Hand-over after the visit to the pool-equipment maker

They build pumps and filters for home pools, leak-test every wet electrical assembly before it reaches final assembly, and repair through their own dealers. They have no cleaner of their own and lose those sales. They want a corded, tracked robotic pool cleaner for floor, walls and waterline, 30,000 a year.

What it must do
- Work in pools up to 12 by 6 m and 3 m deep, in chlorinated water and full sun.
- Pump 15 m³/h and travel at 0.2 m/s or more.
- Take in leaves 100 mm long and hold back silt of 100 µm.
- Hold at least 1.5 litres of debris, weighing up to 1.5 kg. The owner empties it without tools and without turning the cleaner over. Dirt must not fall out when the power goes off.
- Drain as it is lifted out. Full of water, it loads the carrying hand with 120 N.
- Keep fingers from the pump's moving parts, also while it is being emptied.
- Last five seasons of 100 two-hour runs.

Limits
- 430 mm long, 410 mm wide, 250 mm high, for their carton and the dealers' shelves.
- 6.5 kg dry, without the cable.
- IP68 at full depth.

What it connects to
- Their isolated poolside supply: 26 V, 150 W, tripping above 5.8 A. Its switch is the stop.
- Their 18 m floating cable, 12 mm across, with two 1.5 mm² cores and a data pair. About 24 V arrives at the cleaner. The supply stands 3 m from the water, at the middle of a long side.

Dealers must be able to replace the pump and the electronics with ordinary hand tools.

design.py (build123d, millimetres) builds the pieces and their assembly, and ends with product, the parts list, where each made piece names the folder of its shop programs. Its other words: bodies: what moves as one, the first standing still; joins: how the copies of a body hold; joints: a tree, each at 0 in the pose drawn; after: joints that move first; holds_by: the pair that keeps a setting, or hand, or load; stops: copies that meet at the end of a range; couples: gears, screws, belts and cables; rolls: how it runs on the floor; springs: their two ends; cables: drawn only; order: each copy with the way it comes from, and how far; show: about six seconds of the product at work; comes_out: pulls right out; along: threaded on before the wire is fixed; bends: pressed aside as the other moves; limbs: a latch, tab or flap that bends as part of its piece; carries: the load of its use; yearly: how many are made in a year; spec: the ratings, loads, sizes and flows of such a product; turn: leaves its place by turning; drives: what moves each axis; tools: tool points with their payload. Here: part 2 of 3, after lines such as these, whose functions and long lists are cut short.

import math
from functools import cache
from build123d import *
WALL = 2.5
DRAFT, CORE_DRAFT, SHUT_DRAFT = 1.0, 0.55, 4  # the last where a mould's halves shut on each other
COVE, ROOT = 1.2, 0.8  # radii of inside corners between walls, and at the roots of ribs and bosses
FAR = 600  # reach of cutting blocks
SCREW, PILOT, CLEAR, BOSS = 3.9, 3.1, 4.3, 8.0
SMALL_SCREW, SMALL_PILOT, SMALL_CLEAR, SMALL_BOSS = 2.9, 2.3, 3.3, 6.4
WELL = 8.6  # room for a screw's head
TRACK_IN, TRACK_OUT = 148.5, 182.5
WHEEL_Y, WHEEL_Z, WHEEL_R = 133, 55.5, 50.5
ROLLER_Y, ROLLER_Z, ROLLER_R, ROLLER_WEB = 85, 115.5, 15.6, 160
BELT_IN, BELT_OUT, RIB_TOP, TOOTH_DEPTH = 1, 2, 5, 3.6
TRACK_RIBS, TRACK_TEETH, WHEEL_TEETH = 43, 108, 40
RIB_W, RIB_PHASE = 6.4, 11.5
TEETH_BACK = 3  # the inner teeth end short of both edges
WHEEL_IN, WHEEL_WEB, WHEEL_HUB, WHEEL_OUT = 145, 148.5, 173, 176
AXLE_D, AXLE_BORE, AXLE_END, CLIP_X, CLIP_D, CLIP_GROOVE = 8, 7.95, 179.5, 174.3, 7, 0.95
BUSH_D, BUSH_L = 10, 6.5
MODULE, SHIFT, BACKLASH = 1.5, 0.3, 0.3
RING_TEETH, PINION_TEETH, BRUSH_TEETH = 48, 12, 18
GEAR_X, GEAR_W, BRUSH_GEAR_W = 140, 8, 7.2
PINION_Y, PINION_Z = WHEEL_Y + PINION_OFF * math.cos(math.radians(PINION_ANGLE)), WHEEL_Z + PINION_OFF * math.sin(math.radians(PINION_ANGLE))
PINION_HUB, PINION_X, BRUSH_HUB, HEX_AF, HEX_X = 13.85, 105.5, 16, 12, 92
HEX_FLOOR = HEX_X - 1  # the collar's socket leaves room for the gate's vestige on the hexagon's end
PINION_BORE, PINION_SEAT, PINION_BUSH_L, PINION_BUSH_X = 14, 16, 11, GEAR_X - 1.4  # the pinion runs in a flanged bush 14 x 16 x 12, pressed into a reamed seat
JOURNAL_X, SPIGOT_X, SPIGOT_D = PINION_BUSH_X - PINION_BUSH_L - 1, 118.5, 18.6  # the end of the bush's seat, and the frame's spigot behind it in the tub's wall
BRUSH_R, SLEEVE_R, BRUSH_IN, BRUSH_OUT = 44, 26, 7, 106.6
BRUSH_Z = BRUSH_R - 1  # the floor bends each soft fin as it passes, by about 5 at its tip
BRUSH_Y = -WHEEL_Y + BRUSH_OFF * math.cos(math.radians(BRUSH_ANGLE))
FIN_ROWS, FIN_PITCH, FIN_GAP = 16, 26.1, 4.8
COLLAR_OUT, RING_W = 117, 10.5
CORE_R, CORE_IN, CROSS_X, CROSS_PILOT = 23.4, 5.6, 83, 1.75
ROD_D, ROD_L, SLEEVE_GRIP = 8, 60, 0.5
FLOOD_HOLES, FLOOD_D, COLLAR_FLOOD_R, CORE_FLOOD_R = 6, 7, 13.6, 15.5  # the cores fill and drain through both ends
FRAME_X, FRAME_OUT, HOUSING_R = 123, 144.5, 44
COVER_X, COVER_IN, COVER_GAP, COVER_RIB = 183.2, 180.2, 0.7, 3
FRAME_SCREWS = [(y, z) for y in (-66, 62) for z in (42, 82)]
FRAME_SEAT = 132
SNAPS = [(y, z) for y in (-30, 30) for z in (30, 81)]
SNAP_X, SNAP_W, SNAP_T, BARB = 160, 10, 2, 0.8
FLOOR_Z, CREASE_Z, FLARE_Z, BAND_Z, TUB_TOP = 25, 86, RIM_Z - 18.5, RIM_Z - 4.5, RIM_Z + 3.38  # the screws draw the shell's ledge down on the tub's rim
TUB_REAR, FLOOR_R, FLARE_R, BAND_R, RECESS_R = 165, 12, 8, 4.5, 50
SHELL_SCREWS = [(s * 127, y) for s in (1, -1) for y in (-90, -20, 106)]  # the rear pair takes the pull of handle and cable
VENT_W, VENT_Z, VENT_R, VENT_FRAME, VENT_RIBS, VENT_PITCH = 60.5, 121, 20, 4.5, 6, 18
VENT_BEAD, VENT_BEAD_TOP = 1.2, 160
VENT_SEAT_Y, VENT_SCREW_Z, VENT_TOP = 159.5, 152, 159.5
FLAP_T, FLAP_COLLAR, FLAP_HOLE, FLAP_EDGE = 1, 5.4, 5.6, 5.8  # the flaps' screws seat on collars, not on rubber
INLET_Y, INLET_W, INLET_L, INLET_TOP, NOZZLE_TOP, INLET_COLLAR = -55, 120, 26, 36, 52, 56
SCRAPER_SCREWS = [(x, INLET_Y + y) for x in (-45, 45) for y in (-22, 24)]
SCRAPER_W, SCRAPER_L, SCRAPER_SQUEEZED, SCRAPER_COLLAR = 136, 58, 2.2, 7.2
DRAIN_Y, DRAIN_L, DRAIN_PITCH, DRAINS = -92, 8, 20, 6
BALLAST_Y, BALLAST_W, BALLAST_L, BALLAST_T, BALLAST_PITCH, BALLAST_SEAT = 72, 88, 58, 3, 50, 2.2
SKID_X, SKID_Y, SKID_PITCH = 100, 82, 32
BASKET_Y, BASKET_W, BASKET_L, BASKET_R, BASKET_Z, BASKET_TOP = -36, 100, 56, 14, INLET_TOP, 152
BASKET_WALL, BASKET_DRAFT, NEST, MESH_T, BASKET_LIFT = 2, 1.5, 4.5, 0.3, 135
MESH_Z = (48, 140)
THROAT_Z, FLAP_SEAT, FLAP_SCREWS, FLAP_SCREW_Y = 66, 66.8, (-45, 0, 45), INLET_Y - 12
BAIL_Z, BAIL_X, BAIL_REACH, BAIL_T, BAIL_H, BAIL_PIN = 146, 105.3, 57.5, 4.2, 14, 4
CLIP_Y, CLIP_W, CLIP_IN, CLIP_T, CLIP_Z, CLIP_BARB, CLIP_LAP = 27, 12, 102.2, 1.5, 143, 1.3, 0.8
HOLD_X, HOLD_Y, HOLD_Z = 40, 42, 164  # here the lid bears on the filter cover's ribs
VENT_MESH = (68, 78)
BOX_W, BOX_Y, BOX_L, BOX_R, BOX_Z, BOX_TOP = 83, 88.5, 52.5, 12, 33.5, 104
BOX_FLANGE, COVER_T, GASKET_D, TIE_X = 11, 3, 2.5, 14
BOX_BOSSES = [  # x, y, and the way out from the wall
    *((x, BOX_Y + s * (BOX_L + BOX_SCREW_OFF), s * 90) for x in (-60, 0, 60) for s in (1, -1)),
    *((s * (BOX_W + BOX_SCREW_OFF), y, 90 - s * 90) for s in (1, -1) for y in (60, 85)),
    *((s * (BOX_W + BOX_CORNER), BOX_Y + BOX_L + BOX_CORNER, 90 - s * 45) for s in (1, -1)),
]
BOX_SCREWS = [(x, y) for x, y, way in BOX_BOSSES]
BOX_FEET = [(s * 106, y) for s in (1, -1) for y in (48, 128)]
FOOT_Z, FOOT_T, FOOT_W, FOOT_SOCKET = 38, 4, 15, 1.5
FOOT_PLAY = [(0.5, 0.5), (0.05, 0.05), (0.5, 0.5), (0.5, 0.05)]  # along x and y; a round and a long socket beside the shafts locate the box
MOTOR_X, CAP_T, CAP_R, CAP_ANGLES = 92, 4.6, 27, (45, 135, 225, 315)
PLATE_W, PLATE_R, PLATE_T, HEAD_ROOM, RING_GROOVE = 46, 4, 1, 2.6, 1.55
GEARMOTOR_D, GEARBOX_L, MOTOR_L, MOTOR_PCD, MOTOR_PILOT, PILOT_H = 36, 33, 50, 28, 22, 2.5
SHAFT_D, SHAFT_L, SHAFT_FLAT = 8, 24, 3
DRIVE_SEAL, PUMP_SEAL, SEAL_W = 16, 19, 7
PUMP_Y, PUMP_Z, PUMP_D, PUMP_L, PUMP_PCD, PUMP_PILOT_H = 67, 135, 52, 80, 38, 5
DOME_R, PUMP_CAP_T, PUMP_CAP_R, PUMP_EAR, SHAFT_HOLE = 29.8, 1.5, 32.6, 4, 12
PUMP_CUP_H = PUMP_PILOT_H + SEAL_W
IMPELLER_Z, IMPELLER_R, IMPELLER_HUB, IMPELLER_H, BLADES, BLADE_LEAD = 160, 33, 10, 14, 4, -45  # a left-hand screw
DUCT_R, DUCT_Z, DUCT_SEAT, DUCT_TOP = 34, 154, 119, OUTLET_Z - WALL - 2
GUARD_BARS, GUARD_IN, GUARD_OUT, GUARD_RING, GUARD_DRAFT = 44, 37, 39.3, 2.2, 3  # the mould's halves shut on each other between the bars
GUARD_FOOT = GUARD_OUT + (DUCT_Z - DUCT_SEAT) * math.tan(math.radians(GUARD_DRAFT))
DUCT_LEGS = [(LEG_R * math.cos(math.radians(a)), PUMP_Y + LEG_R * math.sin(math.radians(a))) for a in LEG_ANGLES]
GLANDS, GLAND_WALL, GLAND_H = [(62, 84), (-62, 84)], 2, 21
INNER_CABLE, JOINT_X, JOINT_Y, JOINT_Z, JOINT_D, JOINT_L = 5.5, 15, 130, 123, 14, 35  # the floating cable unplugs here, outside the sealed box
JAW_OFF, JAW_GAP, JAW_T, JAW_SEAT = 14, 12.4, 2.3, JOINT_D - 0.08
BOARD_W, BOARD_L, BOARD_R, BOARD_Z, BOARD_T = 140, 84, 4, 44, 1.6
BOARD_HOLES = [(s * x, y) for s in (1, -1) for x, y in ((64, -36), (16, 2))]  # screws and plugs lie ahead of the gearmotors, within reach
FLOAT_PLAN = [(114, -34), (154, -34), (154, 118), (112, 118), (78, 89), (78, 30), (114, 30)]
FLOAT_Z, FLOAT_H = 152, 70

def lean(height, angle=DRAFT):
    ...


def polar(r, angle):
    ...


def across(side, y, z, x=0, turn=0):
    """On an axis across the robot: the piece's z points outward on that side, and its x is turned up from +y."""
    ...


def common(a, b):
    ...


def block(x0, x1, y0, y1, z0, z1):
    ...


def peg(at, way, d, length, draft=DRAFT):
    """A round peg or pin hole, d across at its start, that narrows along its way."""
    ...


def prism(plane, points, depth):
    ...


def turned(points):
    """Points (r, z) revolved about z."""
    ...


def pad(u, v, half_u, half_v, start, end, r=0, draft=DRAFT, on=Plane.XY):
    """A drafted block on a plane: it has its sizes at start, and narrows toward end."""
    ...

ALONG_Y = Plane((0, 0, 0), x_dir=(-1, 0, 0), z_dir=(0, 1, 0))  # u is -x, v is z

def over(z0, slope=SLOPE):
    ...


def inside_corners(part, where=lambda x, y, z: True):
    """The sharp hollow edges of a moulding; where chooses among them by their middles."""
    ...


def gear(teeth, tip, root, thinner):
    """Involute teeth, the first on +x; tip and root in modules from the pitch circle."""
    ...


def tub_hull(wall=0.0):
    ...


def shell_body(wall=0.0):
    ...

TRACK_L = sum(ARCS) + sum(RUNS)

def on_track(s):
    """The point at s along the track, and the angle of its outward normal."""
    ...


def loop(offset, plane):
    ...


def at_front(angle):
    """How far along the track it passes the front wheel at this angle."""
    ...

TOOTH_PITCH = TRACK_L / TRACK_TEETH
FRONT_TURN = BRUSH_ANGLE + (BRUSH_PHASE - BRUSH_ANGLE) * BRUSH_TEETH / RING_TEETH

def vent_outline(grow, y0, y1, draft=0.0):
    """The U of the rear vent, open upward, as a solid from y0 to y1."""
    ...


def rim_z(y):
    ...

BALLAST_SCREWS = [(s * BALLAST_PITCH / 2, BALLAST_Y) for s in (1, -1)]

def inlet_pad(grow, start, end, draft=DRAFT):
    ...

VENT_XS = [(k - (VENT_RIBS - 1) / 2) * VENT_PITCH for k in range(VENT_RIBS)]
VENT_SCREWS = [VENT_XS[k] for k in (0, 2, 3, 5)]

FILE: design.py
def make_vent_grille():
    with BuildPart() as grille:
        add(vent_outline(VENT_FRAME, 160, 180, DRAFT).cut(tub_hull(-0.1)))
        add(vent_outline(-0.2, 176, VENT_SEAT_Y, 0.6))
        add(vent_outline(-2.4, VENT_SEAT_Y, 180, -0.6), mode=Mode.SUBTRACT)
        add(pad(0, VENT_TOP, VENT_W - 1, 2.4, VENT_SEAT_Y + 1, 176, 0, 0.6, ALONG_Y))  # top bar
        for x in VENT_XS:
            add(pad(x, 137, 1.1, 14.2, TUB_REAR - 1.5, 176, 0, DRAFT, ALONG_Y))
            with BuildSketch(ALONG_Y.offset(VENT_SEAT_Y + 1)) as head:  # each rib widens into a screw boss
                Polygon(*((x + s * u, z) for s in (1, -1) for u, z in ((1, 141), (3.6, 147), (4.2, VENT_TOP - 1))[::s]), align=None)
            extrude(head.sketch, amount=16, dir=(0, 1, 0), taper=0.6)
        add(common(tub_hull(-2), prism(Plane.YZ.offset(-100), [(150, 0), (176, 0), (176, VENT_TOP - 0.2), (VENT_SEAT_Y + 1, VENT_TOP), (150, VENT_TOP)], 200)), mode=Mode.INTERSECT)
        fillet(inside_corners(grille.part, lambda x, y, z: vent_outline(-1, 150, 180).distance_to((x, y, z)) > 0), ROOT / 2)  # behind the flange, where it just clears the tub's edge
        fillet(inside_corners(grille.part, lambda x, y, z: 156 < z < 158 and abs(x) < VENT_W - 1), ROOT)  # under the top bar
        add(common(vent_outline(-0.4, 160, 180, DRAFT).cut(vent_outline(-2, 160, 180, -DRAFT), tub_hull(-1), over(VENT_BEAD_TOP, -0.02)), tub_hull(-2 - VENT_BEAD)))  # a raised bead round the opening
        for x in VENT_XS:  # cored out from behind
            cores = [peg((x, VENT_SEAT_Y, VENT_SCREW_Z), (0, 1, 0), SMALL_PILOT + 0.1, 9, CORE_DRAFT), peg((x, VENT_SEAT_Y, 147.8), (0, 1, 0), 3, 6.5)]
            add([*cores, pad(x, 156.3, 2.2, 1.4, VENT_SEAT_Y, 171, 0.8, DRAFT, ALONG_Y)], mode=Mode.SUBTRACT)
    return grille.part


def make_vent_seat():
    with BuildPart() as seat:
        add(vent_outline(5, VENT_SEAT_Y - 2, VENT_SEAT_Y))
        add(common(vent_outline(5, VENT_SEAT_Y, TUB_REAR, DRAFT).cut(vent_outline(2.8, VENT_SEAT_Y, 180, -DRAFT)), tub_hull(WALL)).cut(over(143, -0.02)))  # bears on the tub's wall
        add(over(VENT_TOP, 0), mode=Mode.SUBTRACT)
        add([peg((x, VENT_SEAT_Y, VENT_SCREW_Z), (0, 1, 0), FLAP_COLLAR, FLAP_T) for x in VENT_SCREWS])
        with BuildSketch(ALONG_Y.offset(150)):
            with Locations((0, 136)):
                with GridLocations(VENT_PITCH, 1, VENT_RIBS - 1, 1):
                    RectangleRounded(VENT_PITCH - 4, 16, 3)
            with Locations(*[(x, VENT_SCREW_Z) for x in VENT_SCREWS]):
                Circle(SMALL_CLEAR / 2)
        extrude(amount=11, mode=Mode.SUBTRACT)
    return seat.part


DRAIN_FLAP = (2 * VENT_W - 10, 33, 15)


def make_drain_flap():  # lies on its seat while the pump sucks, and swings out to drain
    with BuildPart() as flap:
        with BuildSketch():
            Rectangle(*DRAIN_FLAP[:2])
        extrude(amount=FLAP_T)
        fillet(flap.edges().filter_by(Axis.Z).group_by(Axis.Y)[0], DRAIN_FLAP[2])
        with Locations(*[(x, DRAIN_FLAP[1] / 2 - FLAP_EDGE) for x in VENT_SCREWS]):
            Hole(FLAP_HOLE / 2)
    return flap.part


# Running gear


def make_track():  # moulded in the shape in which it lies, not as a round ring
    width, half = TRACK_OUT - TRACK_IN, RIB_W / 2
    with BuildPart() as rib:  # x outward, y along the track, z across it
        with BuildSketch():
            fins = [(RIB_TOP - depth, s * y) for s in (-1, 1) for depth, y in ((0, half - 0.5), (0, 1.5), (1, 1.35), (1, 0.7), (0, 0.55))[::-s]]
            Polygon((BELT_OUT - 1, -half - 0.1), *fins, (BELT_OUT - 1, half + 0.1), align=None)
        extrude(amount=width)
        with BuildSketch(Plane.XZ):
            with Locations((0, width / 2)):
                RectangleRounded(2 * RIB_TOP + 0.2, width - 0.2, 2.6)
        extrude(amount=RIB_W, both=True, mode=Mode.INTERSECT)
    tooth = prism(Plane.XY.offset(TEETH_BACK), [(-BELT_IN + 0.4, -1.9), (-TOOTH_DEPTH, -1), (-TOOTH_DEPTH, 1), (-BELT_IN + 0.4, 1.9)], width - 2 * TEETH_BACK)
    with BuildPart() as track:  # x is the robot's y, y its z
        with BuildSketch():
            add(Face(loop(BELT_OUT, Plane.XY), [loop(-BELT_IN, Plane.XY)]))
        extrude(amount=width)
        with Locations(*[Location(*on_track(at_front(180 - RIB_PHASE) + k * TRACK_L / TRACK_RIBS)) for k in range(TRACK_RIBS)]):
            add(rib.part)
        with Locations(*[Location(*on_track(at_front(FRONT_TURN) + k * TOOTH_PITCH)) for k in range(TRACK_TEETH)]):
            add(tooth)
    return track.part


def cogs(z, less):
    """The wheel's outline, with a gap on +x."""
    tip, root, step = WHEEL_R - BELT_IN - 0.05 - less, WHEEL_R - TOOTH_DEPTH - 0.3 - less, 360 / WHEEL_TEETH
    shape = [(root, -1.3 - less / 2), (root, 1.3 + less / 2), (tip, 2.3 + less / 2), (tip, None)]
    return Wire.make_polygon([(*polar(r, k * step + (math.degrees(w / r) if w else step - math.degrees(shape[2][1] / r))), z) for k in range(WHEEL_TEETH) for r, w in shape])


def make_wheel():  # z is the distance from the robot's middle
    web, rim, bore = WHEEL_WEB + WALL, WHEEL_R - TOOTH_DEPTH - 2.3, BUSH_D / 2
    with BuildPart() as wheel:
        add(Solid.make_loft([cogs(WHEEL_IN, 0.06), cogs(WHEEL_WEB + 1, 0), cogs(WHEEL_OUT, lean(WHEEL_OUT - WHEEL_WEB, 0.6))], ruled=True))
        add(turned([(0, WHEEL_IN), (rim + 0.1, WHEEL_IN), (rim, WHEEL_WEB), (0, WHEEL_WEB)]), mode=Mode.SUBTRACT)
        add(turned([(7.6, web), (rim - 0.3, web), (rim, WHEEL_OUT), (0, WHEEL_OUT), (0, WHEEL_HUB), (7.3, WHEEL_HUB)]), mode=Mode.SUBTRACT)
        with PolarLocations(0, 8):
            add(pad(25.8, 0, 19, 0.85, web, WHEEL_HUB - 6, 0, 0.6))
        add(peg((0, 0, WHEEL_WEB), (0, 0, -1), 2 * (MODULE * (RING_TEETH / 2 + 1.55) + 2.4), GEAR_W))  # ring gear
        fillet(inside_corners(wheel.part, lambda x, y, z: math.hypot(x, y) < rim + 0.5), ROOT)
        with BuildSketch(Plane.XY.offset(WHEEL_WEB - GEAR_W)):
            add(gear(RING_TEETH, 1.25, 0.75, -BACKLASH / 2))
        extrude(amount=GEAR_W, mode=Mode.SUBTRACT)
        fillet(inside_corners(wheel.part, lambda x, y, z: abs(z - WHEEL_WEB) < 0.01), 0.3)  # where the teeth stand on the web; the pinion ends short of it
        add(turned([(0, WHEEL_WEB), (bore + 0.3, WHEEL_WEB), (bore, WHEEL_WEB + 0.5), (bore, WHEEL_HUB - 0.5), (bore + 0.3, WHEEL_HUB), (0, WHEEL_HUB)]), mode=Mode.SUBTRACT)  # reamed H7 for two 8 x 10 bushes
    return wheel.part


def make_roller():  # its flange keeps the track from running inward
    r, start, end, mid = ROLLER_R - TOOTH_DEPTH - 0.05, TRACK_IN + TEETH_BACK - 2.3, CLIP_X - 0.3, ROLLER_WEB
    bore = AXLE_D / 2 + 0.12
    with BuildPart() as roller:
        with BuildSketch(Plane.XZ):
            Polygon((bore + 0.4, start), (6.2, start), (6.4, mid - 1), (r - 2.2, mid - 1), (r - 2, start), (r + 2.2, start), (r + 2.2, start + 2), (r, start + 2), (r - 0.27, end), (r - 2.1, end), (r - 2.3, mid + 1), (6.4, mid + 1), (6.2, end), (bore + 0.14, end), (bore, mid), (bore + 0.14, start + 0.4), align=None)
        revolve(axis=Axis.Z)
    return roller.part


def make_stub_axle():  # with the groove of a DIN 6799 clip 7
    r = AXLE_D / 2
    with BuildPart() as axle:
        with BuildSketch(Plane.XZ):
            Polygon((0, FRAME_X - 1.5), (5.5, FRAME_X - 1.5), (5.5, FRAME_X), (r, FRAME_X), (r, CLIP_X), (CLIP_D / 2, CLIP_X), (CLIP_D / 2, CLIP_X + CLIP_GROOVE), (r, CLIP_X + CLIP_GROOVE), (r, AXLE_END - 0.6), (r - 0.6, AXLE_END), (0, AXLE_END), align=None)
        revolve(axis=Axis.Z)
    return axle.part


def make_drive_pinion():
    end = MOTOR_X + SHAFT_L
    with BuildPart() as pinion:
        with BuildSketch(Plane.XY.offset(GEAR_X)):
            add(gear(PINION_TEETH, 0.95, 1.25, BACKLASH / 2))
        extrude(amount=GEAR_W)
        add(peg((0, 0, GEAR_X), (0, 0, -1), PINION_HUB, GEAR_X - PINION_X, CORE_DRAFT))
        add(peg((0, 0, GEAR_X + GEAR_W), (0, 0, -1), 9.4, GEAR_X + GEAR_W - end - 2.5), mode=Mode.SUBTRACT)
        with BuildSketch(Plane.XY.offset(PINION_X)):  # socket for the 8 mm shaft with its flat; it rocks by a degree, and so couples shaft and bearing up to 0.6 out of line
            Circle(SHAFT_D / 2 + 0.15)
            with Locations((SHAFT_FLAT + 0.15, 0)):
                Rectangle(4, 8, align=(Align.MIN, Align.CENTER), mode=Mode.SUBTRACT)
        extrude(amount=end - PINION_X + 0.1, taper=CORE_DRAFT, mode=Mode.SUBTRACT)
        add(peg((0, 0, PINION_X), (0, 0, 1), SHAFT_D + 1.1, 0.5, 45), mode=Mode.SUBTRACT)
    return pinion.part


def hexagon(across, z0, z1):
    """A hexagon drive that narrows from z0 to z1."""
    return Solid.make_loft([Wire.make_polygon([(*polar((across / 2 - less) / math.cos(math.pi / 6), 60 * k), z) for k in range(6)]) for z, less in ((z0, 0), (z1, lean(z1 - z0, CORE_DRAFT)))], ruled=True)


def round_hexagon(across, z0, z1, r):
    drive = hexagon(across, z0, z1)
    return drive.fillet(r, [edge for edge in drive.edges() if abs((edge % 0).Z) > 0.9])


def make_brush_gear():
    with BuildPart() as wheel:
        with BuildSketch(Plane.XY.offset(GEAR_X)):
            add(gear(BRUSH_TEETH, 0.95, 1.25, BACKLASH / 2))
        extrude(amount=BRUSH_GEAR_W)
        add(peg((0, 0, GEAR_X), (0, 0, -1), BRUSH_HUB, GEAR_X - COLLAR_OUT, CORE_DRAFT))
        add(round_hexagon(HEX_AF, COLLAR_OUT, HEX_X, COVE))
        add(peg((0, 0, GEAR_X + BRUSH_GEAR_W), (0, 0, 1), 22.6, WHEEL_WEB - 0.3 - GEAR_X - BRUSH_GEAR_W))  # a thrust ring runs against the wheel's web
        add(turned([(0, HEX_X + 2.5), (3.4, HEX_X + 2.5), (3.7, COLLAR_OUT + 2.5), (5.3, COLLAR_OUT + 2.5), (5.55, GEAR_X + 2.5), (9.7, GEAR_X + 2.5), (9.8, WHEEL_WEB), (0, WHEEL_WEB)]), mode=Mode.SUBTRACT)
    return wheel.part


def core_r(z):
    return CORE_R - lean(BRUSH_OUT - z, CORE_DRAFT)


def make_brush_sleeve():
    rows = []
    for first in (BRUSH_IN, BRUSH_IN - FIN_PITCH / 2):
        spans = [(max(first + k * FIN_PITCH, BRUSH_IN), min(first + (k + 1) * FIN_PITCH - FIN_GAP, BRUSH_OUT)) for k in range(5)]
        rows.append([prism(Plane.XY.offset(a), [(SLEEVE_R - 1.5, -1.1), (BRUSH_R, -0.7), (BRUSH_R, 0.7), (SLEEVE_R - 1.5, 1.1)], b - a) for a, b in spans if b > a])
    with BuildPart() as sleeve:
        with BuildSketch(Plane.XZ):
            Polygon((core_r(BRUSH_IN) - SLEEVE_GRIP, BRUSH_IN), (SLEEVE_R - 0.7, BRUSH_IN), (SLEEVE_R, BRUSH_OUT), (CORE_R - SLEEVE_GRIP, BRUSH_OUT), align=None)
        revolve(axis=Axis.Z)
        for k, fins in enumerate(rows):
            with PolarLocations(0, FIN_ROWS // 2, k * 360 / FIN_ROWS):
                add(fins)
        add(peg((20, 0, CROSS_X), (1, 0, 0), 4.4, 7, 0), mode=Mode.SUBTRACT)
    return sleeve.part


def make_brush_core():
    rod = ROD_D / 2 + 0.12
    with BuildPart() as core:
        with BuildSketch(Plane.XZ):
            Polygon((rod + 0.6, CORE_IN), (core_r(CORE_IN), CORE_IN), (CORE_R, BRUSH_OUT), (CORE_R - 1.6, BRUSH_OUT), (CORE_R - 2, BRUSH_OUT - 0.4), (core_r(CORE_IN) - 2, CORE_IN + 2.2), (rod + 2.4, CORE_IN + 2.2), (rod + 2, ROD_L / 2 + 2.5), (0, ROD_L / 2 + 2.5), (0, ROD_L / 2 + 0.3), (rod, ROD_L / 2 + 0.3), (rod + 0.24, CORE_IN + 0.4), align=None)
        revolve(axis=Axis.Z)
        add(peg((18, 0, CROSS_X), (1, 0, 0), CROSS_PILOT, 8, 0), mode=Mode.SUBTRACT)
        with PolarLocations(CORE_FLOOD_R, FLOOD_HOLES, 30):
            add(peg((0, 0, CORE_IN + 3), (0, 0, -1), FLOOD_D, 4), mode=Mode.SUBTRACT)
    return core.part


def make_brush_collar():
    face, foot = BRUSH_OUT + 0.2, CROSS_X - 6
    spigot = lambda z: core_r(z) - 2.15
    with BuildPart() as collar:
        with BuildSketch(Plane.XZ):
            Polygon((0, HEX_FLOOR - 2.2), (8.6, HEX_FLOOR - 2.2), (8.9, face), (spigot(face) - 2.8, face), (spigot(foot) - 2.2, foot), (spigot(foot) - 0.5, foot), (spigot(foot), foot + 0.6), (spigot(face), face), (SLEEVE_R, face), (SLEEVE_R - 0.15, COLLAR_OUT - 1), (SLEEVE_R - 1.1, COLLAR_OUT), (SLEEVE_R - 2.4, COLLAR_OUT), (SLEEVE_R - 2.5, face + 2.4), (9, face + 2.4), (8.9, COLLAR_OUT), (0, COLLAR_OUT), align=None)
        revolve(axis=Axis.Z)
        fillet(inside_corners(collar.part, lambda x, y, z: z > face + 1 or math.hypot(x, y) < spigot(face) - 1), ROOT + 0.2)
        fillet(inside_corners(collar.part), ROOT)  # the chamfer in the core's mouth clears it
        add(round_hexagon(HEX_AF + 0.2, COLLAR_OUT, HEX_FLOOR, COVE), mode=Mode.SUBTRACT)
        add(peg((0, 0, COLLAR_OUT), (0, 0, -1), 14.6, 1.2, 45), mode=Mode.SUBTRACT)
        add(peg((16, 0, CROSS_X), (1, 0, 0), CROSS_PILOT, 8, 0), mode=Mode.SUBTRACT)
        with PolarLocations(COLLAR_FLOOD_R, FLOOD_HOLES):
            add(peg((0, 0, face + 3), (0, 0, -1), FLOOD_D, 4), mode=Mode.SUBTRACT)
    return collar.part


def make_centre_ring():
    half, rod = RING_W / 2, ROD_D / 2 + 0.15
    with BuildPart() as ring:
        with BuildSketch(Plane.XZ):
            side = [(rod + 0.06, half - 0.4), (rod + 0.4, half), (rod + 2.3, half), (rod + 2.4, 1.1), (SLEEVE_R - 2.4, 1.1), (SLEEVE_R - 2.3, half), (SLEEVE_R - 0.7, half), (SLEEVE_R - 0.08, half - 0.6)]
            Polygon(*[(r, -z) for r, z in side], (SLEEVE_R, 0), *side[::-1], (rod, 0), align=None)
        revolve(axis=Axis.Z)
    return ring.part


def make_brush_rod():
    with BuildPart() as rod:
        Cylinder(ROD_D / 2, ROD_L)
        chamfer(rod.edges().filter_by(GeomType.CIRCLE), 0.5)
    return rod.part


AXLES = [(WHEEL_Y, WHEEL_Z), (-WHEEL_Y, WHEEL_Z), (ROLLER_Y, ROLLER_Z)]
AXLE_BOSSES = (WHEEL_WEB - 1.3, WHEEL_WEB - 1.3, TRACK_IN + TEETH_BACK - 2.6)


@cache
def frame_body(wall=0.0):
    """The gear housing between tub and track; at the rear a bevelled nose closes the gap to the tub's corner."""
    r = HOUSING_R - wall
    tray = pad(0, WHEEL_Z, WHEEL_Y + r, r, FRAME_OUT + bool(wall), 95, r, DRAFT, Plane.YZ)
    nose = prism(Plane.XY, [(FRAME_X + 4, 140 + wall), (95, 141 + wall), (95 + 1.25 * wall, 145 + wall), (119 + 1.2 * wall, 180), (FRAME_X + 4, 180)], 110)
    nose = nose.cut(prism(ALONG_Y, [(-90, -5), (-90, 50 + 1.4 * wall), (-FRAME_X - 5, 12 + 1.4 * wall), (-FRAME_X - 5, -5)], 200), tub_hull(-0.4 - wall))
    tower = pad(ROLLER_Y + 2, 109.3, 17 - wall, 17.3 - wall, FRAME_OUT + bool(wall), FRAME_X + wall, 4 - wall / 2, DRAFT, Plane.YZ)
    return tray.cut(block(0, FRAME_X + wall, -FAR, FAR, -FAR, FAR).cut(nose)).fuse(tower)


def make_right_frame():
    out, back, floor = (1, 0, 0), (-1, 0, 0), FRAME_X + WALL
    with BuildPart() as frame:
        add(frame_body())
        add(frame_body(WALL), mode=Mode.SUBTRACT)
        fillet(inside_corners(frame.part, lambda x, y, z: abs(x - floor) < 0.01), COVE)
        rail_z, rail_x = WHEEL_Z - HOUSING_R - 1, TRACK_IN + TEETH_BACK - 0.5  # guides the track's lower run
        add(pad(0, rail_z, 70, 3.4, FRAME_OUT - 0.5, rail_x, 0, DRAFT, Plane.YZ))
        add(pad(0, rail_z, 68, 1.5, rail_x, FRAME_OUT + 1.5, 0, DRAFT, Plane.YZ), mode=Mode.SUBTRACT)
        ribs = [(0, WHEEL_Z, WHEEL_Y, 0.75), *((y, WHEEL_Z, 0.75, HOUSING_R - 1.2) for y in (WHEEL_Y, -WHEEL_Y))]  # they keep the axles square under a knock
        add([pad(*rib, GEAR_X - 1, FRAME_X + 1, 0, -0.6, Plane.YZ) for rib in ribs])
        # bosses of axles, gears, screws and snaps
        add([peg((end, y, z), back, 12.2, end - FRAME_X - 1, -CORE_DRAFT) for (y, z), end in zip(AXLES, AXLE_BOSSES)])
        add([peg((end, y, z), back, d + 4.6, end - FRAME_X - 0.6, -CORE_DRAFT) for end, y, z, d in ((PINION_BUSH_X, PINION_Y, PINION_Z, PINION_SEAT), (GEAR_X - 0.4, BRUSH_Y, BRUSH_Z, BRUSH_HUB))])
        add(across(-1, PINION_Y, PINION_Z) * turned([(0, -FRAME_X), (SPIGOT_D / 2, -FRAME_X), (SPIGOT_D / 2 - 0.05, -SPIGOT_X - 0.5), (SPIGOT_D / 2 - 0.5, -SPIGOT_X), (0, -SPIGOT_X)]))
        add(peg((FRAME_X, BRUSH_Y, BRUSH_Z), back, BRUSH_HUB + 4.6, FRAME_X - COLLAR_OUT - 0.4))
        add([peg((FRAME_SEAT + WALL, y, z), back, BOSS + 4.6, FRAME_SEAT - FRAME_X, -DRAFT) for y, z in FRAME_SCREWS])
        add([pad(y, z, SNAP_W / 2 + 4, 6.5, SNAP_X + 2, FRAME_X + 1, 3, -DRAFT, Plane.YZ) for y, z in SNAPS])
        hollows = [pad(y, z, SNAP_W / 2 + 2, 4.5, SNAP_X, FRAME_X, 1, -DRAFT, Plane.YZ) for y, z in SNAPS] + [peg((FRAME_SEAT, y, z), back, BOSS + 0.3, FRAME_SEAT - FRAME_X, -DRAFT) for y, z in FRAME_SCREWS]
        add(hollows, mode=Mode.SUBTRACT)
        fillet(inside_corners(frame.part, lambda x, y, z: (FRAME_X - 0.1 if z < WHEEL_Z + HOUSING_R - 1 else floor - 0.1) < x < GEAR_X and y < WHEEL_Y + 7), ROOT)
        fillet(inside_corners(frame.part, lambda x, y, z: x > FRAME_OUT + 1 or abs(y) < 1 and z < rail_z + 2), ROOT)  # in the turrets and along the rail
        fillet(inside_corners(frame.part, lambda x, y, z: WHEEL_Y + 9 < y < WHEEL_Y + 30 and WHEEL_Z < z < 80), ROOT)  # the upright corners in the nose
        holes = [peg((FRAME_X, y, z), out, AXLE_BORE, 26, 0) for y, z in AXLES] + [peg((FRAME_SEAT, y, z), out, CLEAR, 3, 0) for y, z in FRAME_SCREWS]
        holes.append(peg((GEAR_X, BRUSH_Y, BRUSH_Z), back, BRUSH_HUB + 0.3, GEAR_X - COLLAR_OUT, CORE_DRAFT))
        holes.append(peg((PINION_BUSH_X, PINION_Y, PINION_Z), back, PINION_SEAT, PINION_BUSH_X - JOURNAL_X, 0))  # reamed H7 for the 14 x 16 bush
        holes.append(peg((JOURNAL_X, PINION_Y, PINION_Z), back, PINION_BORE + 1, JOURNAL_X - SPIGOT_X, -CORE_DRAFT))
        holes += [pad(y, z - math.copysign(0.5, z - WHEEL_Z), SNAP_W / 2 + 0.3, SNAP_T / 2 + 0.55, SNAP_X - 1, SNAP_X + 3, 0, 0, Plane.YZ) for y, z in SNAPS]
        add(holes, mode=Mode.SUBTRACT)
    return frame.part


def make_left_frame():
    return mirror(make_right_frame(), Plane.YZ)

def make_right_cover():
    inner = COVER_IN
    with BuildPart() as cover:
        with BuildSketch(Plane.YZ.offset(inner)):
            add(Face(loop(-BELT_IN - COVER_GAP, Plane.XY)))
        extrude(amount=COVER_X - inner, dir=(1, 0, 0))
        fillet(cover.faces().sort_by(Axis.X)[-1].edges(), 2.2)
        # sockets for the axles' ends, ribs, and snap legs whose 60 degree backs hold about 90 N and let go when the cover is prised
        add([peg((inner, y, z), (-1, 0, 0), 12, 4) for y, z in AXLES])
        add([pad(0, WHEEL_Z, WHEEL_Y - 5, 0.75, inner, inner - COVER_RIB, 0, DRAFT, Plane.YZ), *(pad(y, WHEEL_Z, 0.75, WHEEL_R - 7, inner, inner - COVER_RIB, 0, DRAFT, Plane.YZ) for y in (-70, 0, 70))])
        for y, z in SNAPS:
            s, t = math.copysign(1, z - WHEEL_Z), SNAP_T / 2
            leg = [(inner, t), (SNAP_X + 0.05, t - 0.1), (SNAP_X - 0.47, t + BARB), (SNAP_X - 1, t + BARB), (SNAP_X - 4, -0.1), (SNAP_X - 4, -t + 0.1), (inner, -t - 0.2)]
            add(common(prism(Plane.XZ.offset(-y - SNAP_W), [(x, z + s * v) for x, v in leg], 2 * SNAP_W), pad(y, z, SNAP_W / 2 + 0.2, 5, inner, 150, 0, 0.6, Plane.YZ)))
        add([pad(y, z - math.copysign(4.6, z - WHEEL_Z), 4, 0.7, SNAP_X + 2, inner, 0, -0.6, Plane.YZ) for y, z in SNAPS])  # stops on the frame
        add([peg((inner, y, z), (-1, 0, 0), AXLE_D + 0.1, 5, -DRAFT) for y, z in AXLES], mode=Mode.SUBTRACT)
    return cover.part


def make_left_cover():
    return mirror(make_right_cover(), Plane.YZ)


# Underside


SCRAPER_Y, SCRAPER_Z = INLET_Y + 1, FLOOR_Z - SCRAPER_SQUEEZED
TONGUE_Y = SCRAPER_Y - SCRAPER_L / 2


def make_scraper():  # soft lip round the inlet, with a blade behind it
    with BuildPart() as scraper:
        add(pad(0, SCRAPER_Y, SCRAPER_W / 2, SCRAPER_L / 2, FLOOR_Z, FLOOR_Z - WALL, 6))
        add(pad(0, DRAIN_Y + 3, DRAINS * DRAIN_PITCH / 2 + 1, DRAIN_L / 2 + 6, FLOOR_Z, FLOOR_Z - FLAP_T, 3))  # a tongue that the pump sucks against the quick drain
        add(pad(0, INLET_Y, INLET_W / 2 + 2.8, INLET_L / 2 + 2.8, FLOOR_Z - WALL, 11, 8.8))
        add(pad(0, INLET_Y + INLET_L / 2 + 1.5, INLET_W / 2 - 6, 1.1, 11, 2, 0, 2))
        add(inlet_pad(-0.1, FLOOR_Z, NOZZLE_TOP))  # a thin nozzle, 0.3 tight in the basket's collar; the pump's suction swells it against the collar
        add([inlet_pad(0.25, 11, FLOOR_Z - WALL), inlet_pad(0.05, FLOOR_Z - WALL, FLOOR_Z - 0.7, 45), inlet_pad(-1.45, NOZZLE_TOP, FLOOR_Z - 1, CORE_DRAFT)], mode=Mode.SUBTRACT)
        add([peg((x, y, FLOOR_Z), (0, 0, -1), SCRAPER_COLLAR + 0.2, 3, 0) for x, y in SCRAPER_SCREWS], mode=Mode.SUBTRACT)
    return scraper.part


def make_scraper_frame():  # clamps the scraper's flange; its collars take the screws' load
    with BuildPart() as frame:
        add(pad(0, SCRAPER_Y, SCRAPER_W / 2, SCRAPER_L / 2, SCRAPER_Z, SCRAPER_Z - WALL, 6))
        add(pad(0, INLET_Y, INLET_W / 2 + 3.2, INLET_L / 2 + 3.2, SCRAPER_Z, SCRAPER_Z - WALL, 9.2, -DRAFT), mode=Mode.SUBTRACT)
        add([peg((x, y, SCRAPER_Z), (0, 0, 1), SCRAPER_COLLAR, SCRAPER_SQUEEZED) for x, y in SCRAPER_SCREWS])
        add([peg((x, y, FLOOR_Z), (0, 0, -1), CLEAR, 5, 0) for x, y in SCRAPER_SCREWS], mode=Mode.SUBTRACT)
    return frame.part


def make_ballast_plate():
    with BuildPart() as plate:
        with BuildSketch():
            RectangleRounded(BALLAST_W, BALLAST_L, 5)
            with GridLocations(BALLAST_PITCH, 1, 2, 1):
                Circle(2.5, mode=Mode.SUBTRACT)
        extrude(amount=BALLAST_T)
    return plate.part


BALLAST_Z, BALLAST_FOOT = FLOOR_Z - BALLAST_T, FLOOR_Z - 11


def make_ballast_cover():
    with BuildPart() as cover:
        add(pad(0, BALLAST_Y, BALLAST_W / 2 + 2.8, BALLAST_L / 2 + 2.8, FLOOR_Z - 0.3, BALLAST_FOOT, 7.8, 2))
        add(pad(0, BALLAST_Y, BALLAST_W / 2 + 0.6, BALLAST_L / 2 + 0.6, FLOOR_Z, BALLAST_FOOT + WALL, 5.6, 2), mode=Mode.SUBTRACT)
        add([peg((x, y, BALLAST_FOOT + 1), (0, 0, 1), WELL + 5, BALLAST_Z - BALLAST_FOOT - 1) for x, y in BALLAST_SCREWS])  # the screws' wells carry the plate
        fillet(inside_corners(cover.part), COVE)
        add([peg((x, y, BALLAST_FOOT), (0, 0, 1), WELL, BALLAST_Z - BALLAST_FOOT - BALLAST_SEAT) for x, y in BALLAST_SCREWS], mode=Mode.SUBTRACT)
        add([peg((x, y, BALLAST_Z), (0, 0, -1), CLEAR, 3, 0) for x, y in BALLAST_SCREWS], mode=Mode.SUBTRACT)
        with Locations((0, BALLAST_Y, BALLAST_FOOT + WALL)):
            with GridLocations(BALLAST_W - 14, BALLAST_L - 14, 2, 2):
                add(peg((0, 0, 0), (0, 0, -1), 5, WALL), mode=Mode.SUBTRACT)  # drains
    return cover.part


def runner(x, r, depth):
    """A round-nosed stud that hangs from z = 0."""
    nose = r - lean(depth, 1.5)
    tip = [(u, 0, nose - depth + v) for u, v in (polar(nose, a) for a in (0, -45, -90))]
    rest = [tip[2], (0, 0, 0), (r, 0, 0), tip[0]]
    return Pos(x, 0, 0) * Solid.revolve(Face(Wire([Edge.make_three_point_arc(*tip), *(Edge.make_line(a, b) for a, b in zip(rest, rest[1:]))])), 360, Axis.Z)


def make_skid():  # three runners that carry the tub over drains and steps; z = 0 is the tub's floor
    with BuildPart() as skid:
        with BuildSketch():
            RectangleRounded(2 * SKID_PITCH + 4, 15, 3)
        extrude(amount=-WALL)
        for x, r, depth in ((0, 6.6, 18), (SKID_PITCH - 5, 5.4, 12), (5 - SKID_PITCH, 5.4, 18)):
            add(runner(x, r, depth))
            add(runner(x, r - 2, depth - 2), mode=Mode.SUBTRACT)
        add([peg((s * SKID_PITCH / 2, 0, 0), (0, 0, -1), CLEAR, WALL, 0) for s in (1, -1)], mode=Mode.SUBTRACT)
    return skid.part


def float_body():
    with BuildPart() as foam:
        with BuildSketch(Plane.XY.offset(FLOAT_Z)) as outline:
            Polygon(*FLOAT_PLAN, align=None)
            fillet(outline.vertices(), 5)
        extrude(amount=FLOAT_H / 2, both=True, taper=DRAFT)
        add(tub_hull(WALL + 0.7).fuse(shell_body(WALL + 0.5)), mode=Mode.INTERSECT)
    return foam.part


def make_right_float():  # pushed over two screw wells, and shut in between shell and tub
    with BuildPart() as foam:
        add(float_body())
        add([peg((x, y, rim_z(y) - FLOAT_H / 2), (0, 0, 1), WELL + 3.7 - lean(FLOAT_H), FLOAT_H + 10, -DRAFT) for x, y in SHELL_SCREWS[1:3]], mode=Mode.SUBTRACT)
    return foam.part


def make_left_float():
    return mirror(make_right_float(), Plane.YZ)


# Filters: a fine frame, with the main frame nested in it
# The meshes are welded into the shrunk mouldings with a hot bar, not moulded over


def basket(inset, low, high=BASKET_TOP):
    inset += (BASKET_TOP - high) * lean(1, BASKET_DRAFT)
    return pad(0, BASKET_Y, BASKET_W - inset, BASKET_L - inset, high, low, BASKET_R - inset, BASKET_DRAFT)


def filter_frame(inset):
    floor = BASKET_Z + inset
    with BuildPart() as frame:
        add(basket(inset, floor))
        add([basket(inset + BASKET_WALL + MESH_T, floor + BASKET_WALL), basket(inset + BASKET_WALL, MESH_Z[0], BASKET_TOP + 1)], mode=Mode.SUBTRACT)
        with BuildSketch(Plane.XZ) as long_sides:
            with Locations((0, sum(MESH_Z) / 2)):
                with GridLocations(42, 1, 4, 1):
                    RectangleRounded(37, 84, 3)
        extrude(long_sides.sketch, amount=100, both=True, mode=Mode.SUBTRACT)
        with BuildSketch(Plane.YZ) as short_sides:
            with Locations((BASKET_Y, sum(MESH_Z) / 2)):
                with GridLocations(41, 1, 2, 1):
                    RectangleRounded(36, 84, 3)
        extrude(short_sides.sketch, amount=110, both=True, mode=Mode.SUBTRACT)
    return frame.part


def filter_mesh(inset):
    with BuildPart() as mesh:
        add(basket(inset + BASKET_WALL, *MESH_Z))
        add(basket(inset + BASKET_WALL + MESH_T, MESH_Z[0] - 1, MESH_Z[1] + 1), mode=Mode.SUBTRACT)
    return mesh.part


CLIPS = [(s, BASKET_Y + k * CLIP_Y) for s in (1, -1) for k in (1, -1)]


def clip_prism(points, side, y, width):
    return prism(Plane.XZ.offset(-y - width / 2), [(side * x, z) for x, z in points], width)


def make_cover_mesh():
    with BuildPart() as mesh:
        add(pad(0, BASKET_Y, VENT_MESH[0] / 2, VENT_MESH[1] / 2, BASKET_TOP + BASKET_WALL, BASKET_TOP + BASKET_WALL + MESH_T, 4, 0))
    return mesh.part


def make_fine_mesh():
    return filter_mesh(0)


def make_main_mesh():
    return filter_mesh(NEST)


def make_fine_filter():
    with BuildPart() as frame:
        add(filter_frame(0))
        add(inlet_pad(2.76, BASKET_Z + 1, INLET_COLLAR))  # the collar keeps the silt in; it fills the main frame's throat, which so goes in one way round only
        add(inlet_pad(0.6, BASKET_Z, INLET_COLLAR, 5.3), mode=Mode.SUBTRACT)
        lug = [(BASKET_W - 1, CLIP_Z), (CLIP_IN - CLIP_BARB + CLIP_LAP, CLIP_Z), (CLIP_IN - CLIP_BARB + CLIP_LAP, CLIP_Z + 1), (BASKET_W - 1, CLIP_Z + 5.5)]
        add([clip_prism(lug, s, y, CLIP_W) for s, y in CLIPS])  # for the cover's clips
        for s in (1, -1):  # pivots of the handle, and ledges on which it lies folded
            add(peg((s * (BASKET_W - 1), BASKET_Y, BAIL_Z), (s, 0, 0), 8.6, BAIL_X - BASKET_W + 0.7))
            add(pad(0, BAIL_Z - BAIL_H / 2 - 1, 15, 1, BASKET_Y + s * (BASKET_L - 1), BASKET_Y + s * (BAIL_REACH + 1.4), 0, DRAFT, ALONG_Y))
        add([peg((s * (BASKET_W - 3), BASKET_Y, BAIL_Z), (s, 0, 0), BAIL_PIN, 10, 0) for s in (1, -1)], mode=Mode.SUBTRACT)
    return frame.part


def make_main_filter():
    floor = BASKET_Z + NEST
    with BuildPart() as frame:
        add(filter_frame(NEST))
        add(pad(0, BASKET_Y, BASKET_W, BASKET_L, BASKET_TOP, BASKET_TOP + BASKET_WALL, BASKET_R))  # the cover's clips draw it down on the fine frame
        add(pad(0, BASKET_Y, BASKET_W + 4.6, 13, BASKET_TOP, BASKET_TOP + BASKET_WALL, 4))  # finger tabs
        add(basket(NEST + BASKET_WALL, BASKET_TOP - 1, BASKET_TOP + 3), mode=Mode.SUBTRACT)
        add(pad(0, INLET_Y, INLET_W / 2 + 4.8, INLET_L / 2 + 4.8, floor + 1, THROAT_Z, 10.8))
        add(pad(0, INLET_Y, INLET_W / 2 + 2.8, INLET_L / 2 + 2.8, floor, THROAT_Z - BASKET_WALL, 8.8), mode=Mode.SUBTRACT)
        add(pad(0, INLET_Y + 3, INLET_W / 2 - 2, INLET_L / 2 - 2.5, THROAT_Z - 3, THROAT_Z + 1, 6, 0), mode=Mode.SUBTRACT)
        add([pad(x, FLAP_SCREW_Y - 0.7, 2.8, 3.5, THROAT_Z - 1, THROAT_Z - 7.6, 1) for x in FLAP_SCREWS])
        add([peg((x, FLAP_SCREW_Y, THROAT_Z), (0, 0, 1), FLAP_COLLAR, FLAP_SEAT - THROAT_Z) for x in FLAP_SCREWS])
        add([peg((x, FLAP_SCREW_Y, FLAP_SEAT), (0, 0, -1), SMALL_PILOT, 6.6, 0) for x in FLAP_SCREWS], mode=Mode.SUBTRACT)
    return frame.part


INLET_FLAP = (INLET_W + 6, INLET_L + 9, 8)


def make_inlet_flap():  # the flow lifts it; it falls shut and keeps the dirt in
    with BuildPart() as flap:
        with BuildSketch():
            RectangleRounded(*INLET_FLAP)
            with Locations(*[(x, FLAP_SCREW_Y - INLET_Y) for x in FLAP_SCREWS]):
                Circle(FLAP_HOLE / 2, mode=Mode.SUBTRACT)
        extrude(amount=FLAP_T)
    return flap.part


def clip_windows():
    """The room above each barb, through which the mould forms it; the three sides on which the mould shuts lean more than the clip's."""
    top = BASKET_TOP + 2 * BASKET_WALL
    return [common(pad(s * (CLIP_IN + 0.45), y, 2, CLIP_W / 2 + 0.05, CLIP_Z, top, 0, -SHUT_DRAFT), pad(s * (CLIP_IN - 4.85), y, 5, CLIP_W, CLIP_Z, top, 0, -0.6)) for s, y in CLIPS]


def make_filter_cover():
    seat, inset = BASKET_TOP + BASKET_WALL, NEST + BASKET_WALL
    top, out = seat + BASKET_WALL, CLIP_IN + CLIP_T
    leg = [(CLIP_IN, seat), (CLIP_IN + 0.15, CLIP_Z - 6), (out - 0.15, CLIP_Z - 6), (out, seat)]
    barb = [(CLIP_IN + 0.5, CLIP_Z), (CLIP_IN - CLIP_BARB, CLIP_Z), (CLIP_IN - CLIP_BARB, CLIP_Z - 0.6), (CLIP_IN + 0.5, CLIP_Z - 4)]
    with BuildPart() as cover:
        add(pad(0, BASKET_Y, BASKET_W - 2, BASKET_L - 2, seat, top, BASKET_R - 2))
        add(basket(inset + 0.02, seat - 8, seat).cut(pad(0, BASKET_Y, BASKET_W - inset - 1.5, BASKET_L - inset - 1.5, seat - 8, seat, BASKET_R - inset - 1.5)))  # a plug seal, which the pressure inside swells against the frame
        add([pad(s * HOLD_X, BASKET_Y, 0.8, HOLD_Y + 4, top, HOLD_Z) for s in (1, -1)])
        add(pad(0, BASKET_Y, HOLD_X, 0.8, top, HOLD_Z - 1))  # finger grip
        for s, y in CLIPS:  # four clips hold both frames together; a thumb bends their ends outward
            add(pad(s * (out - 4), y, 4, CLIP_W / 2 + 4.8, seat, top))
            add(common(clip_prism(leg, s, y, 2 * CLIP_W), pad(s * CLIP_IN, y, 5, CLIP_W / 2 + 4, seat, CLIP_Z - 6)))
            add(clip_prism(barb, s, y, CLIP_W))
        add(clip_windows(), mode=Mode.SUBTRACT)
        add([pad(0, BASKET_Y + s * 19, 30, 16, top, seat, 3) for s in (1, -1)], mode=Mode.SUBTRACT)  # windows of fine mesh let the air out
        add(make_cover_mesh(), mode=Mode.SUBTRACT)
    return cover.part


def make_basket_handle():
    with BuildPart() as handle:
        for grow, mode in ((BAIL_T, Mode.ADD), (0, Mode.SUBTRACT)):
            for way in (1, -1):
                add(pad(0, BASKET_Y, BAIL_X + grow, BAIL_REACH + grow, BAIL_Z, BAIL_Z + way * BAIL_H / 2, BASKET_R + 3 + grow, DRAFT if grow else -DRAFT), mode=mode)
        with BuildSketch(Plane.YZ) as side:
            with Locations((BASKET_Y - 50, BAIL_Z)):
                SlotCenterToCenter(100, BAIL_H)
        extrude(side.sketch, amount=120, both=True, mode=Mode.INTERSECT)
        add(peg((-120, BASKET_Y, BAIL_Z), (1, 0, 0), BAIL_PIN + 0.5, 240, 0), mode=Mode.SUBTRACT)
    return handle.part


# Sealed motor unit

COVER_TOP = BOX_TOP + COVER_T
GROOVE_IN, GROOVE_OUT, GROOVE_DEPTH = -1, 2.3, 1.95
CAP_EARS = [polar(CAP_R, a) for a in CAP_ANGLES]


def box_pad(grow, start, end, draft=DRAFT):
    return pad(0, BOX_Y, BOX_W + grow, BOX_L + grow, start, end, BOX_R + grow, draft)


def make_motor_box():
    with BuildPart() as box:
        add(box_pad(0, BOX_TOP, BOX_Z))
        fillet(box.edges().group_by(Axis.Z)[0], WALL + 1)
        add(box_pad(BOX_FLANGE, BOX_TOP, BOX_TOP - 4))
        fillet(inside_corners(box.part), COVE)
        with Locations(*[Location((x, y), way) for x, y, way in BOX_BOSSES]):
            add([peg((0, 0, BOX_TOP - 3), (0, 0, -1), SMALL_BOSS, 9.5), pad(-3.5, 0, 4.3, 0.8, BOX_TOP - 3, BOX_TOP - 11)])
        for s in (1, -1):
            add(peg((s * MOTOR_X, PINION_Y, PINION_Z), (-s, 0, 0), GEARMOTOR_D + 8.4, 14, -0.6))
            add([peg((s * MOTOR_X, PINION_Y + y, PINION_Z + z), (-s, 0, 0), SMALL_BOSS + 0.6, 15, -0.6) for y, z in CAP_EARS])
        fillet(inside_corners(box.part, lambda x, y, z: y < BOX_Y + BOX_L - 4.5 or abs(x) < 70 or z < 90), 0.5)  # at the roots of the bosses, which stand close
        add([pad(x - math.copysign(16, x), y, 22.2, FOOT_W / 2, FOOT_Z, FOOT_Z + FOOT_T, 6, 0) for x, y in BOX_FEET])
        add(box_pad(-WALL, BOX_TOP, BOX_Z + WALL), mode=Mode.SUBTRACT)
        fillet(inside_corners(box.part, lambda x, y, z: z < BOX_Z + WALL + 0.1), COVE)
        add([peg((x, BOX_Y + y, BOARD_Z), (0, 0, -1), SMALL_BOSS, BOARD_Z - BOX_Z - 1, -DRAFT) for x, y in BOARD_HOLES])
        add([pad(x, BOX_Y, 0.75, BOX_L - 2.4, BOARD_Z - 3, BOX_Z + 1, 0, -0.6) for x, y in BOARD_HOLES[1::2]])  # ribs against the water's pressure
        add([pad(x, BOX_Y - y, 0.75, 4, BOARD_Z, BOX_Z + 1, 0, -0.6) for x, y in BOARD_HOLES[::2]])  # rests under the board's rear edge
        fillet(inside_corners(box.part, lambda x, y, z: z < BOARD_Z), ROOT)
        add(box_pad(GROOVE_OUT, BOX_TOP, BOX_TOP - GROOVE_DEPTH, 0).cut(box_pad(GROOVE_IN, BOX_TOP, BOX_TOP - 3, 0)), mode=Mode.SUBTRACT)
        fillet(inside_corners(box.part, lambda x, y, z: z > BOX_TOP - 3), ROOT / 2)
        holes = [peg((x, y, BOX_TOP), (0, 0, -1), SMALL_PILOT + 0.1, 10.6, CORE_DRAFT) for x, y in BOX_SCREWS] + [peg((x, BOX_Y + y, BOARD_Z), (0, 0, -1), SMALL_PILOT + 0.1, 8.5, CORE_DRAFT) for x, y in BOARD_HOLES]
        holes += [peg((x, y, FOOT_Z - 1), (0, 0, 1), CLEAR, FOOT_T + 2, 0) for x, y in BOX_FEET]
        holes += [pad(x, y, BOSS / 2 + dx, BOSS / 2 + dy, FOOT_Z + FOOT_SOCKET, FOOT_Z - 1, BOSS / 2 + dy, -12) for (x, y), (dx, dy) in zip(BOX_FEET, FOOT_PLAY)]
        for s in (1, -1):
            holes.append(peg((s * MOTOR_X, PINION_Y, PINION_Z), (-s, 0, 0), GEARMOTOR_D + 0.4, 16, 0.6))  # pilots the gearbox
            holes += [peg((s * MOTOR_X, PINION_Y + y, PINION_Z + z), (-s, 0, 0), SMALL_PILOT + 0.1, 9.6, CORE_DRAFT) for y, z in CAP_EARS]
        add(holes, mode=Mode.SUBTRACT)
        add([peg((s * MOTOR_X, PINION_Y, PINION_Z), (-s, 0, 0), GEARMOTOR_D + 5.4, RING_GROOVE, 0) for s in (1, -1)], mode=Mode.SUBTRACT)  # for an O-ring 36 x 2
    return box.part


def make_gasket():  # the cover squeezes it by a fifth into its groove
    middle = (GROOVE_IN + GROOVE_OUT) / 2
    with BuildPart() as gasket:
        add(box_pad(middle + GASKET_D / 2, BOX_TOP - GROOVE_DEPTH, BOX_TOP - GROOVE_DEPTH + GASKET_D, 0))
        add(box_pad(middle - GASKET_D / 2, BOX_TOP - 3, BOX_TOP + 3, 0), mode=Mode.SUBTRACT)
        fillet(gasket.edges().group_by(Axis.Z)[0] + gasket.edges().group_by(Axis.Z)[-1], 1.15)
    return gasket.part


PUMP_SCREWS = [polar(PUMP_PCD / 2, a) for a in CAP_ANGLES]
PUMP_EARS = [polar(PUMP_CAP_R, a) for a in CAP_ANGLES]
PUMP_RING, PUMP_GROOVE = (PUMP_D + 1, 1.5), 1.15


def make_box_cover():
    half = JAW_GAP / 2
    jaw = [(half - 0.2, COVER_TOP), (half + JAW_T + 0.2, COVER_TOP), (half + JAW_T, JOINT_Z + 7), (half + 1.3, JOINT_Z + 7), (half, JOINT_Z + 4.5)]
    with BuildPart() as cover:
        add(box_pad(BOX_FLANGE, BOX_TOP, COVER_TOP))
        add([pad(s * (BOX_W - WALL - 1.3), 68, 1, 16, BOX_TOP, BOX_TOP - 3) for s in (1, -1)] + [pad(s * 52, BOX_Y + k * (BOX_L - WALL - 1.3), 14, 1, BOX_TOP, BOX_TOP - 3) for s in (1, -1) for k in (1, -1)])  # pilots
        add(box_pad(GROOVE_OUT, COVER_TOP, COVER_TOP + 8).cut(box_pad(0, COVER_TOP, COVER_TOP + 8, -DRAFT), block(-TIE_X, TIE_X, 0, PUMP_Y, 0, FAR)))  # a rim keeps the gasket squeezed between the screws
        add([pad(s * 36, BOX_Y, 0.9, BOX_L + 1, COVER_TOP, COVER_TOP + 5) for s in (1, -1)])  # ribs against the water's pressure
        add([pad(s * TIE_X, BOX_Y - BOX_L + 2, 1.1, 4.2, COVER_TOP, COVER_TOP + 8) for s in (1, -1)])  # at the front the rim runs into the dome
        add([peg((x, y, DUCT_SEAT), (0, 0, -1), BOSS, DUCT_SEAT - COVER_TOP, -DRAFT) for x, y in DUCT_LEGS])
        for x in (JOINT_X - JAW_OFF, JOINT_X + JAW_OFF):  # plug and socket snap into the hollows of springy jaws
            add([common(prism(Plane.YZ.offset(x - 5), [(JOINT_Y + s * y, z) for y, z in jaw], 10), pad(x, JOINT_Y, 4, 12, COVER_TOP, JOINT_Z + 8)) for s in (1, -1)])
        add(peg((JOINT_X - JOINT_L, JOINT_Y, JOINT_Z), (1, 0, 0), JAW_SEAT, 2 * JOINT_L, 0), mode=Mode.SUBTRACT)
        with Locations((0, PUMP_Y)):
            add([peg((x, y, PUMP_Z), (0, 0, -1), d, PUMP_Z - COVER_TOP, -DRAFT) for x, y, d in ((0, 0, 2 * DOME_R), *((x, y, SMALL_BOSS) for x, y in PUMP_EARS))])
            add(peg((0, 0, PUMP_Z), (0, 0, -1), PUMP_D + 0.6, PUMP_Z - BOX_TOP, -DRAFT), mode=Mode.SUBTRACT)
            add(peg((0, 0, PUMP_Z), (0, 0, -1), PUMP_RING[0] + 2.6 * PUMP_RING[1], PUMP_GROOVE, 0), mode=Mode.SUBTRACT)  # for an O-ring 53 x 1.5
            add([peg((x, y, z), (0, 0, way), d, 14, CORE_DRAFT) for x, y in PUMP_EARS for z, way, d in ((PUMP_Z, -1, SMALL_PILOT + 0.15), (BOX_TOP, 1, 4))], mode=Mode.SUBTRACT)  # pilots, and blind cores from below
        holes = [peg((x, y, BOX_TOP), (0, 0, 1), SMALL_CLEAR, COVER_T, 0) for x, y in BOX_SCREWS] + [peg((x, y, BOX_TOP), (0, 0, 1), 12.2, COVER_T, 0) for x, y in GLANDS]
        holes += [peg((x, y, BOX_TOP), (0, 0, 1), 22, COVER_T - GLAND_WALL) for x, y in GLANDS]
        holes += [peg((x, y, DUCT_SEAT), (0, 0, -1), PILOT + 0.1, 12, CORE_DRAFT) for x, y in DUCT_LEGS]
        add(holes, mode=Mode.SUBTRACT)
    return cover.part


def make_pump_cap():  # stainless; it carries the pump motor, and passes its 28 W to the water at about 10 K. z = 0 is the motor's face
    t, r, deep = PUMP_CAP_T, PUMP_SEAL / 2, PUMP_CUP_H
    with BuildPart() as cap:
        with BuildSketch() as flange:
            Circle(DOME_R + 0.7)
            for angle in CAP_ANGLES:
                with Locations(polar(PUMP_CAP_R / 2, angle)):
                    SlotCenterToCenter(PUMP_CAP_R, 2 * PUMP_EAR, rotation=angle)
            fillet([v for v in flange.vertices() if Vector(v).length < PUMP_CAP_R], 2)
        extrude(amount=t)
        add(peg((0, 0, deep + t), (0, 0, -1), 2 * (r + t), deep, -DRAFT))
        fillet([e for e in cap.edges().filter_by(GeomType.CIRCLE) if r < e.radius < r + 2 * t], 1)
        add(turned([(0, 0), (r + 0.4, 0), (r + 0.05, 0.5), (r, PUMP_PILOT_H), (r - 0.02, PUMP_PILOT_H + 0.5), (r - 0.02, deep), (0, deep)]), mode=Mode.SUBTRACT)  # one bore takes the motor's pilot and the seal
        add([peg((x, y, 0), (0, 0, 1), d, deep + t, 0) for x, y, d in PUMP_CAP_HOLES], mode=Mode.SUBTRACT)
    return cap.part


MOTOR_SCREWS = [polar(MOTOR_PCD / 2, a) for a in CAP_ANGLES]
PUMP_CAP_HOLES = [(0, 0, SHAFT_HOLE), *((x, y, 4.2) for x, y in PUMP_SCREWS), *((x, y, SMALL_CLEAR) for x, y in PUMP_EARS)]
PLATE_HOLES = [(0, 0, MOTOR_PILOT + 0.1), *((x, y, 3.2) for x, y in MOTOR_SCREWS), *((x, y, SMALL_CLEAR) for x, y in CAP_EARS)]
CAP_X = MOTOR_X + PLATE_T
CAP_TOP, DRIVE_SEAL_X = CAP_X + CAP_T, CAP_X + 4


def make_motor_plate():  # the gearmotor is screwed to it inside the O-rings, so that no screw passes from the water into the box; its corners lie in the water and cool it
    with BuildPart() as plate:
        with BuildSketch():
            RectangleRounded(PLATE_W, PLATE_W, PLATE_R)
            for x, y, d in PLATE_HOLES:
                with Locations((x, y)):
                    Circle(d / 2, mode=Mode.SUBTRACT)
        extrude(amount=PLATE_T)
    return plate.part


def make_drive_cap():  # covers the gearmotor's screws and carries its shaft seal; x is the robot's y
    r, room, seat, top = DRIVE_SEAL / 2, MOTOR_PCD / 2 + 2.95, DRIVE_SEAL_X, DRIVE_SEAL_X + SEAL_W + 0.5
    with BuildPart() as cap:
        with BuildSketch(Plane.XY.offset(CAP_X)):
            Circle(GEARMOTOR_D / 2 + 4.4)
            for angle in CAP_ANGLES:
                with Locations(polar(CAP_R / 2, angle)):
                    SlotCenterToCenter(CAP_R, 8, rotation=angle)
        extrude(amount=CAP_T, taper=DRAFT)
        add(peg((0, 0, top), (0, 0, -1), DRIVE_SEAL + 4, top - CAP_TOP, -DRAFT))
        add(peg((0, 0, CAP_X), (0, 0, 1), 2 * room, HEAD_ROOM, 0), mode=Mode.SUBTRACT)
        with PolarLocations(0, 4):  # ribs centre it on the gearbox's pilot
            add(block(MOTOR_PILOT / 2 + 0.05, room + 0.5, -0.9, 0.9, CAP_X, CAP_X + HEAD_ROOM))
        add(turned([(GEARMOTOR_D / 2, CAP_X), (GEARMOTOR_D / 2 + 2.7, CAP_X), (GEARMOTOR_D / 2 + 2.7, CAP_X + RING_GROOVE), (GEARMOTOR_D / 2, CAP_X + RING_GROOVE)]), mode=Mode.SUBTRACT)  # for an O-ring 36 x 2
        add(turned([(0, CAP_X), (r - 2, CAP_X), (r - 2, seat), (r - 0.02, seat), (r - 0.02, top - 0.6), (r + 0.3, top), (0, top)]), mode=Mode.SUBTRACT)
        add([peg((x, y, CAP_X), (0, 0, 1), SMALL_CLEAR, CAP_T, 0) for x, y in CAP_EARS], mode=Mode.SUBTRACT)
    return cap.part


BLADE_ROWS = [(IMPELLER_HUB - 1.5, 5.5), (21, 12), (IMPELLER_R + 1, 17)]  # radius, half chord


def blade(above, below, flare=0.0):
    """The solid between two heights over one blade's helical middle face; its lower face is wider by flare."""
    middle = IMPELLER_Z + IMPELLER_H / 2
    rise = lambda r, chord: chord * BLADE_LEAD / (2 * math.pi * r)
    corners = ((-1, below, flare), (1, below, flare), (1, above, 0), (-1, above, 0))
    return Solid.make_loft([Wire.make_polygon([(r + more * ((r > IMPELLER_R) - (r < IMPELLER_HUB)), s * (c + more), middle + s * rise(r, c + more) + h) for s, h, more in corners]) for r, c in BLADE_ROWS])


def make_impeller():
    top = IMPELLER_Z + IMPELLER_H
    with BuildPart() as impeller:
        with PolarLocations(0, BLADES):
            add(blade(1, -1))
        add(peg((0, 0, IMPELLER_Z), (0, 0, 1), 2 * IMPELLER_R, IMPELLER_H, 0), mode=Mode.INTERSECT)
        with BuildSketch(Plane.XZ):
            Polygon((0, IMPELLER_Z), (5.3, IMPELLER_Z), (5.5, top - 2.4), (IMPELLER_HUB - 2.2, top - 2.4), (IMPELLER_HUB - 2, IMPELLER_Z), (IMPELLER_HUB, IMPELLER_Z), (IMPELLER_HUB - 0.13, top - 1), (IMPELLER_HUB - 1, top), (0, top), align=None)
        revolve(axis=Axis.Z)
        with BuildSketch(Plane.XY.offset(IMPELLER_Z)):  # the 6 mm shaft with its flat
            Circle(3.14)
            with Locations((2.64, 0)):
                Rectangle(2, 6, align=(Align.MIN, Align.CENTER), mode=Mode.SUBTRACT)
        extrude(amount=IMPELLER_H, taper=CORE_DRAFT, mode=Mode.SUBTRACT)
        add(peg((0, 0, IMPELLER_Z), (0, 0, 1), 6.9, 0.4, 45), mode=Mode.SUBTRACT)
    return impeller.part


def guard_cone():
    """The outside of the cage, which widens toward its ring."""
    return peg((0, 0, DUCT_SEAT), (0, 0, 1), 2 * GUARD_FOOT, 100, GUARD_DRAFT)
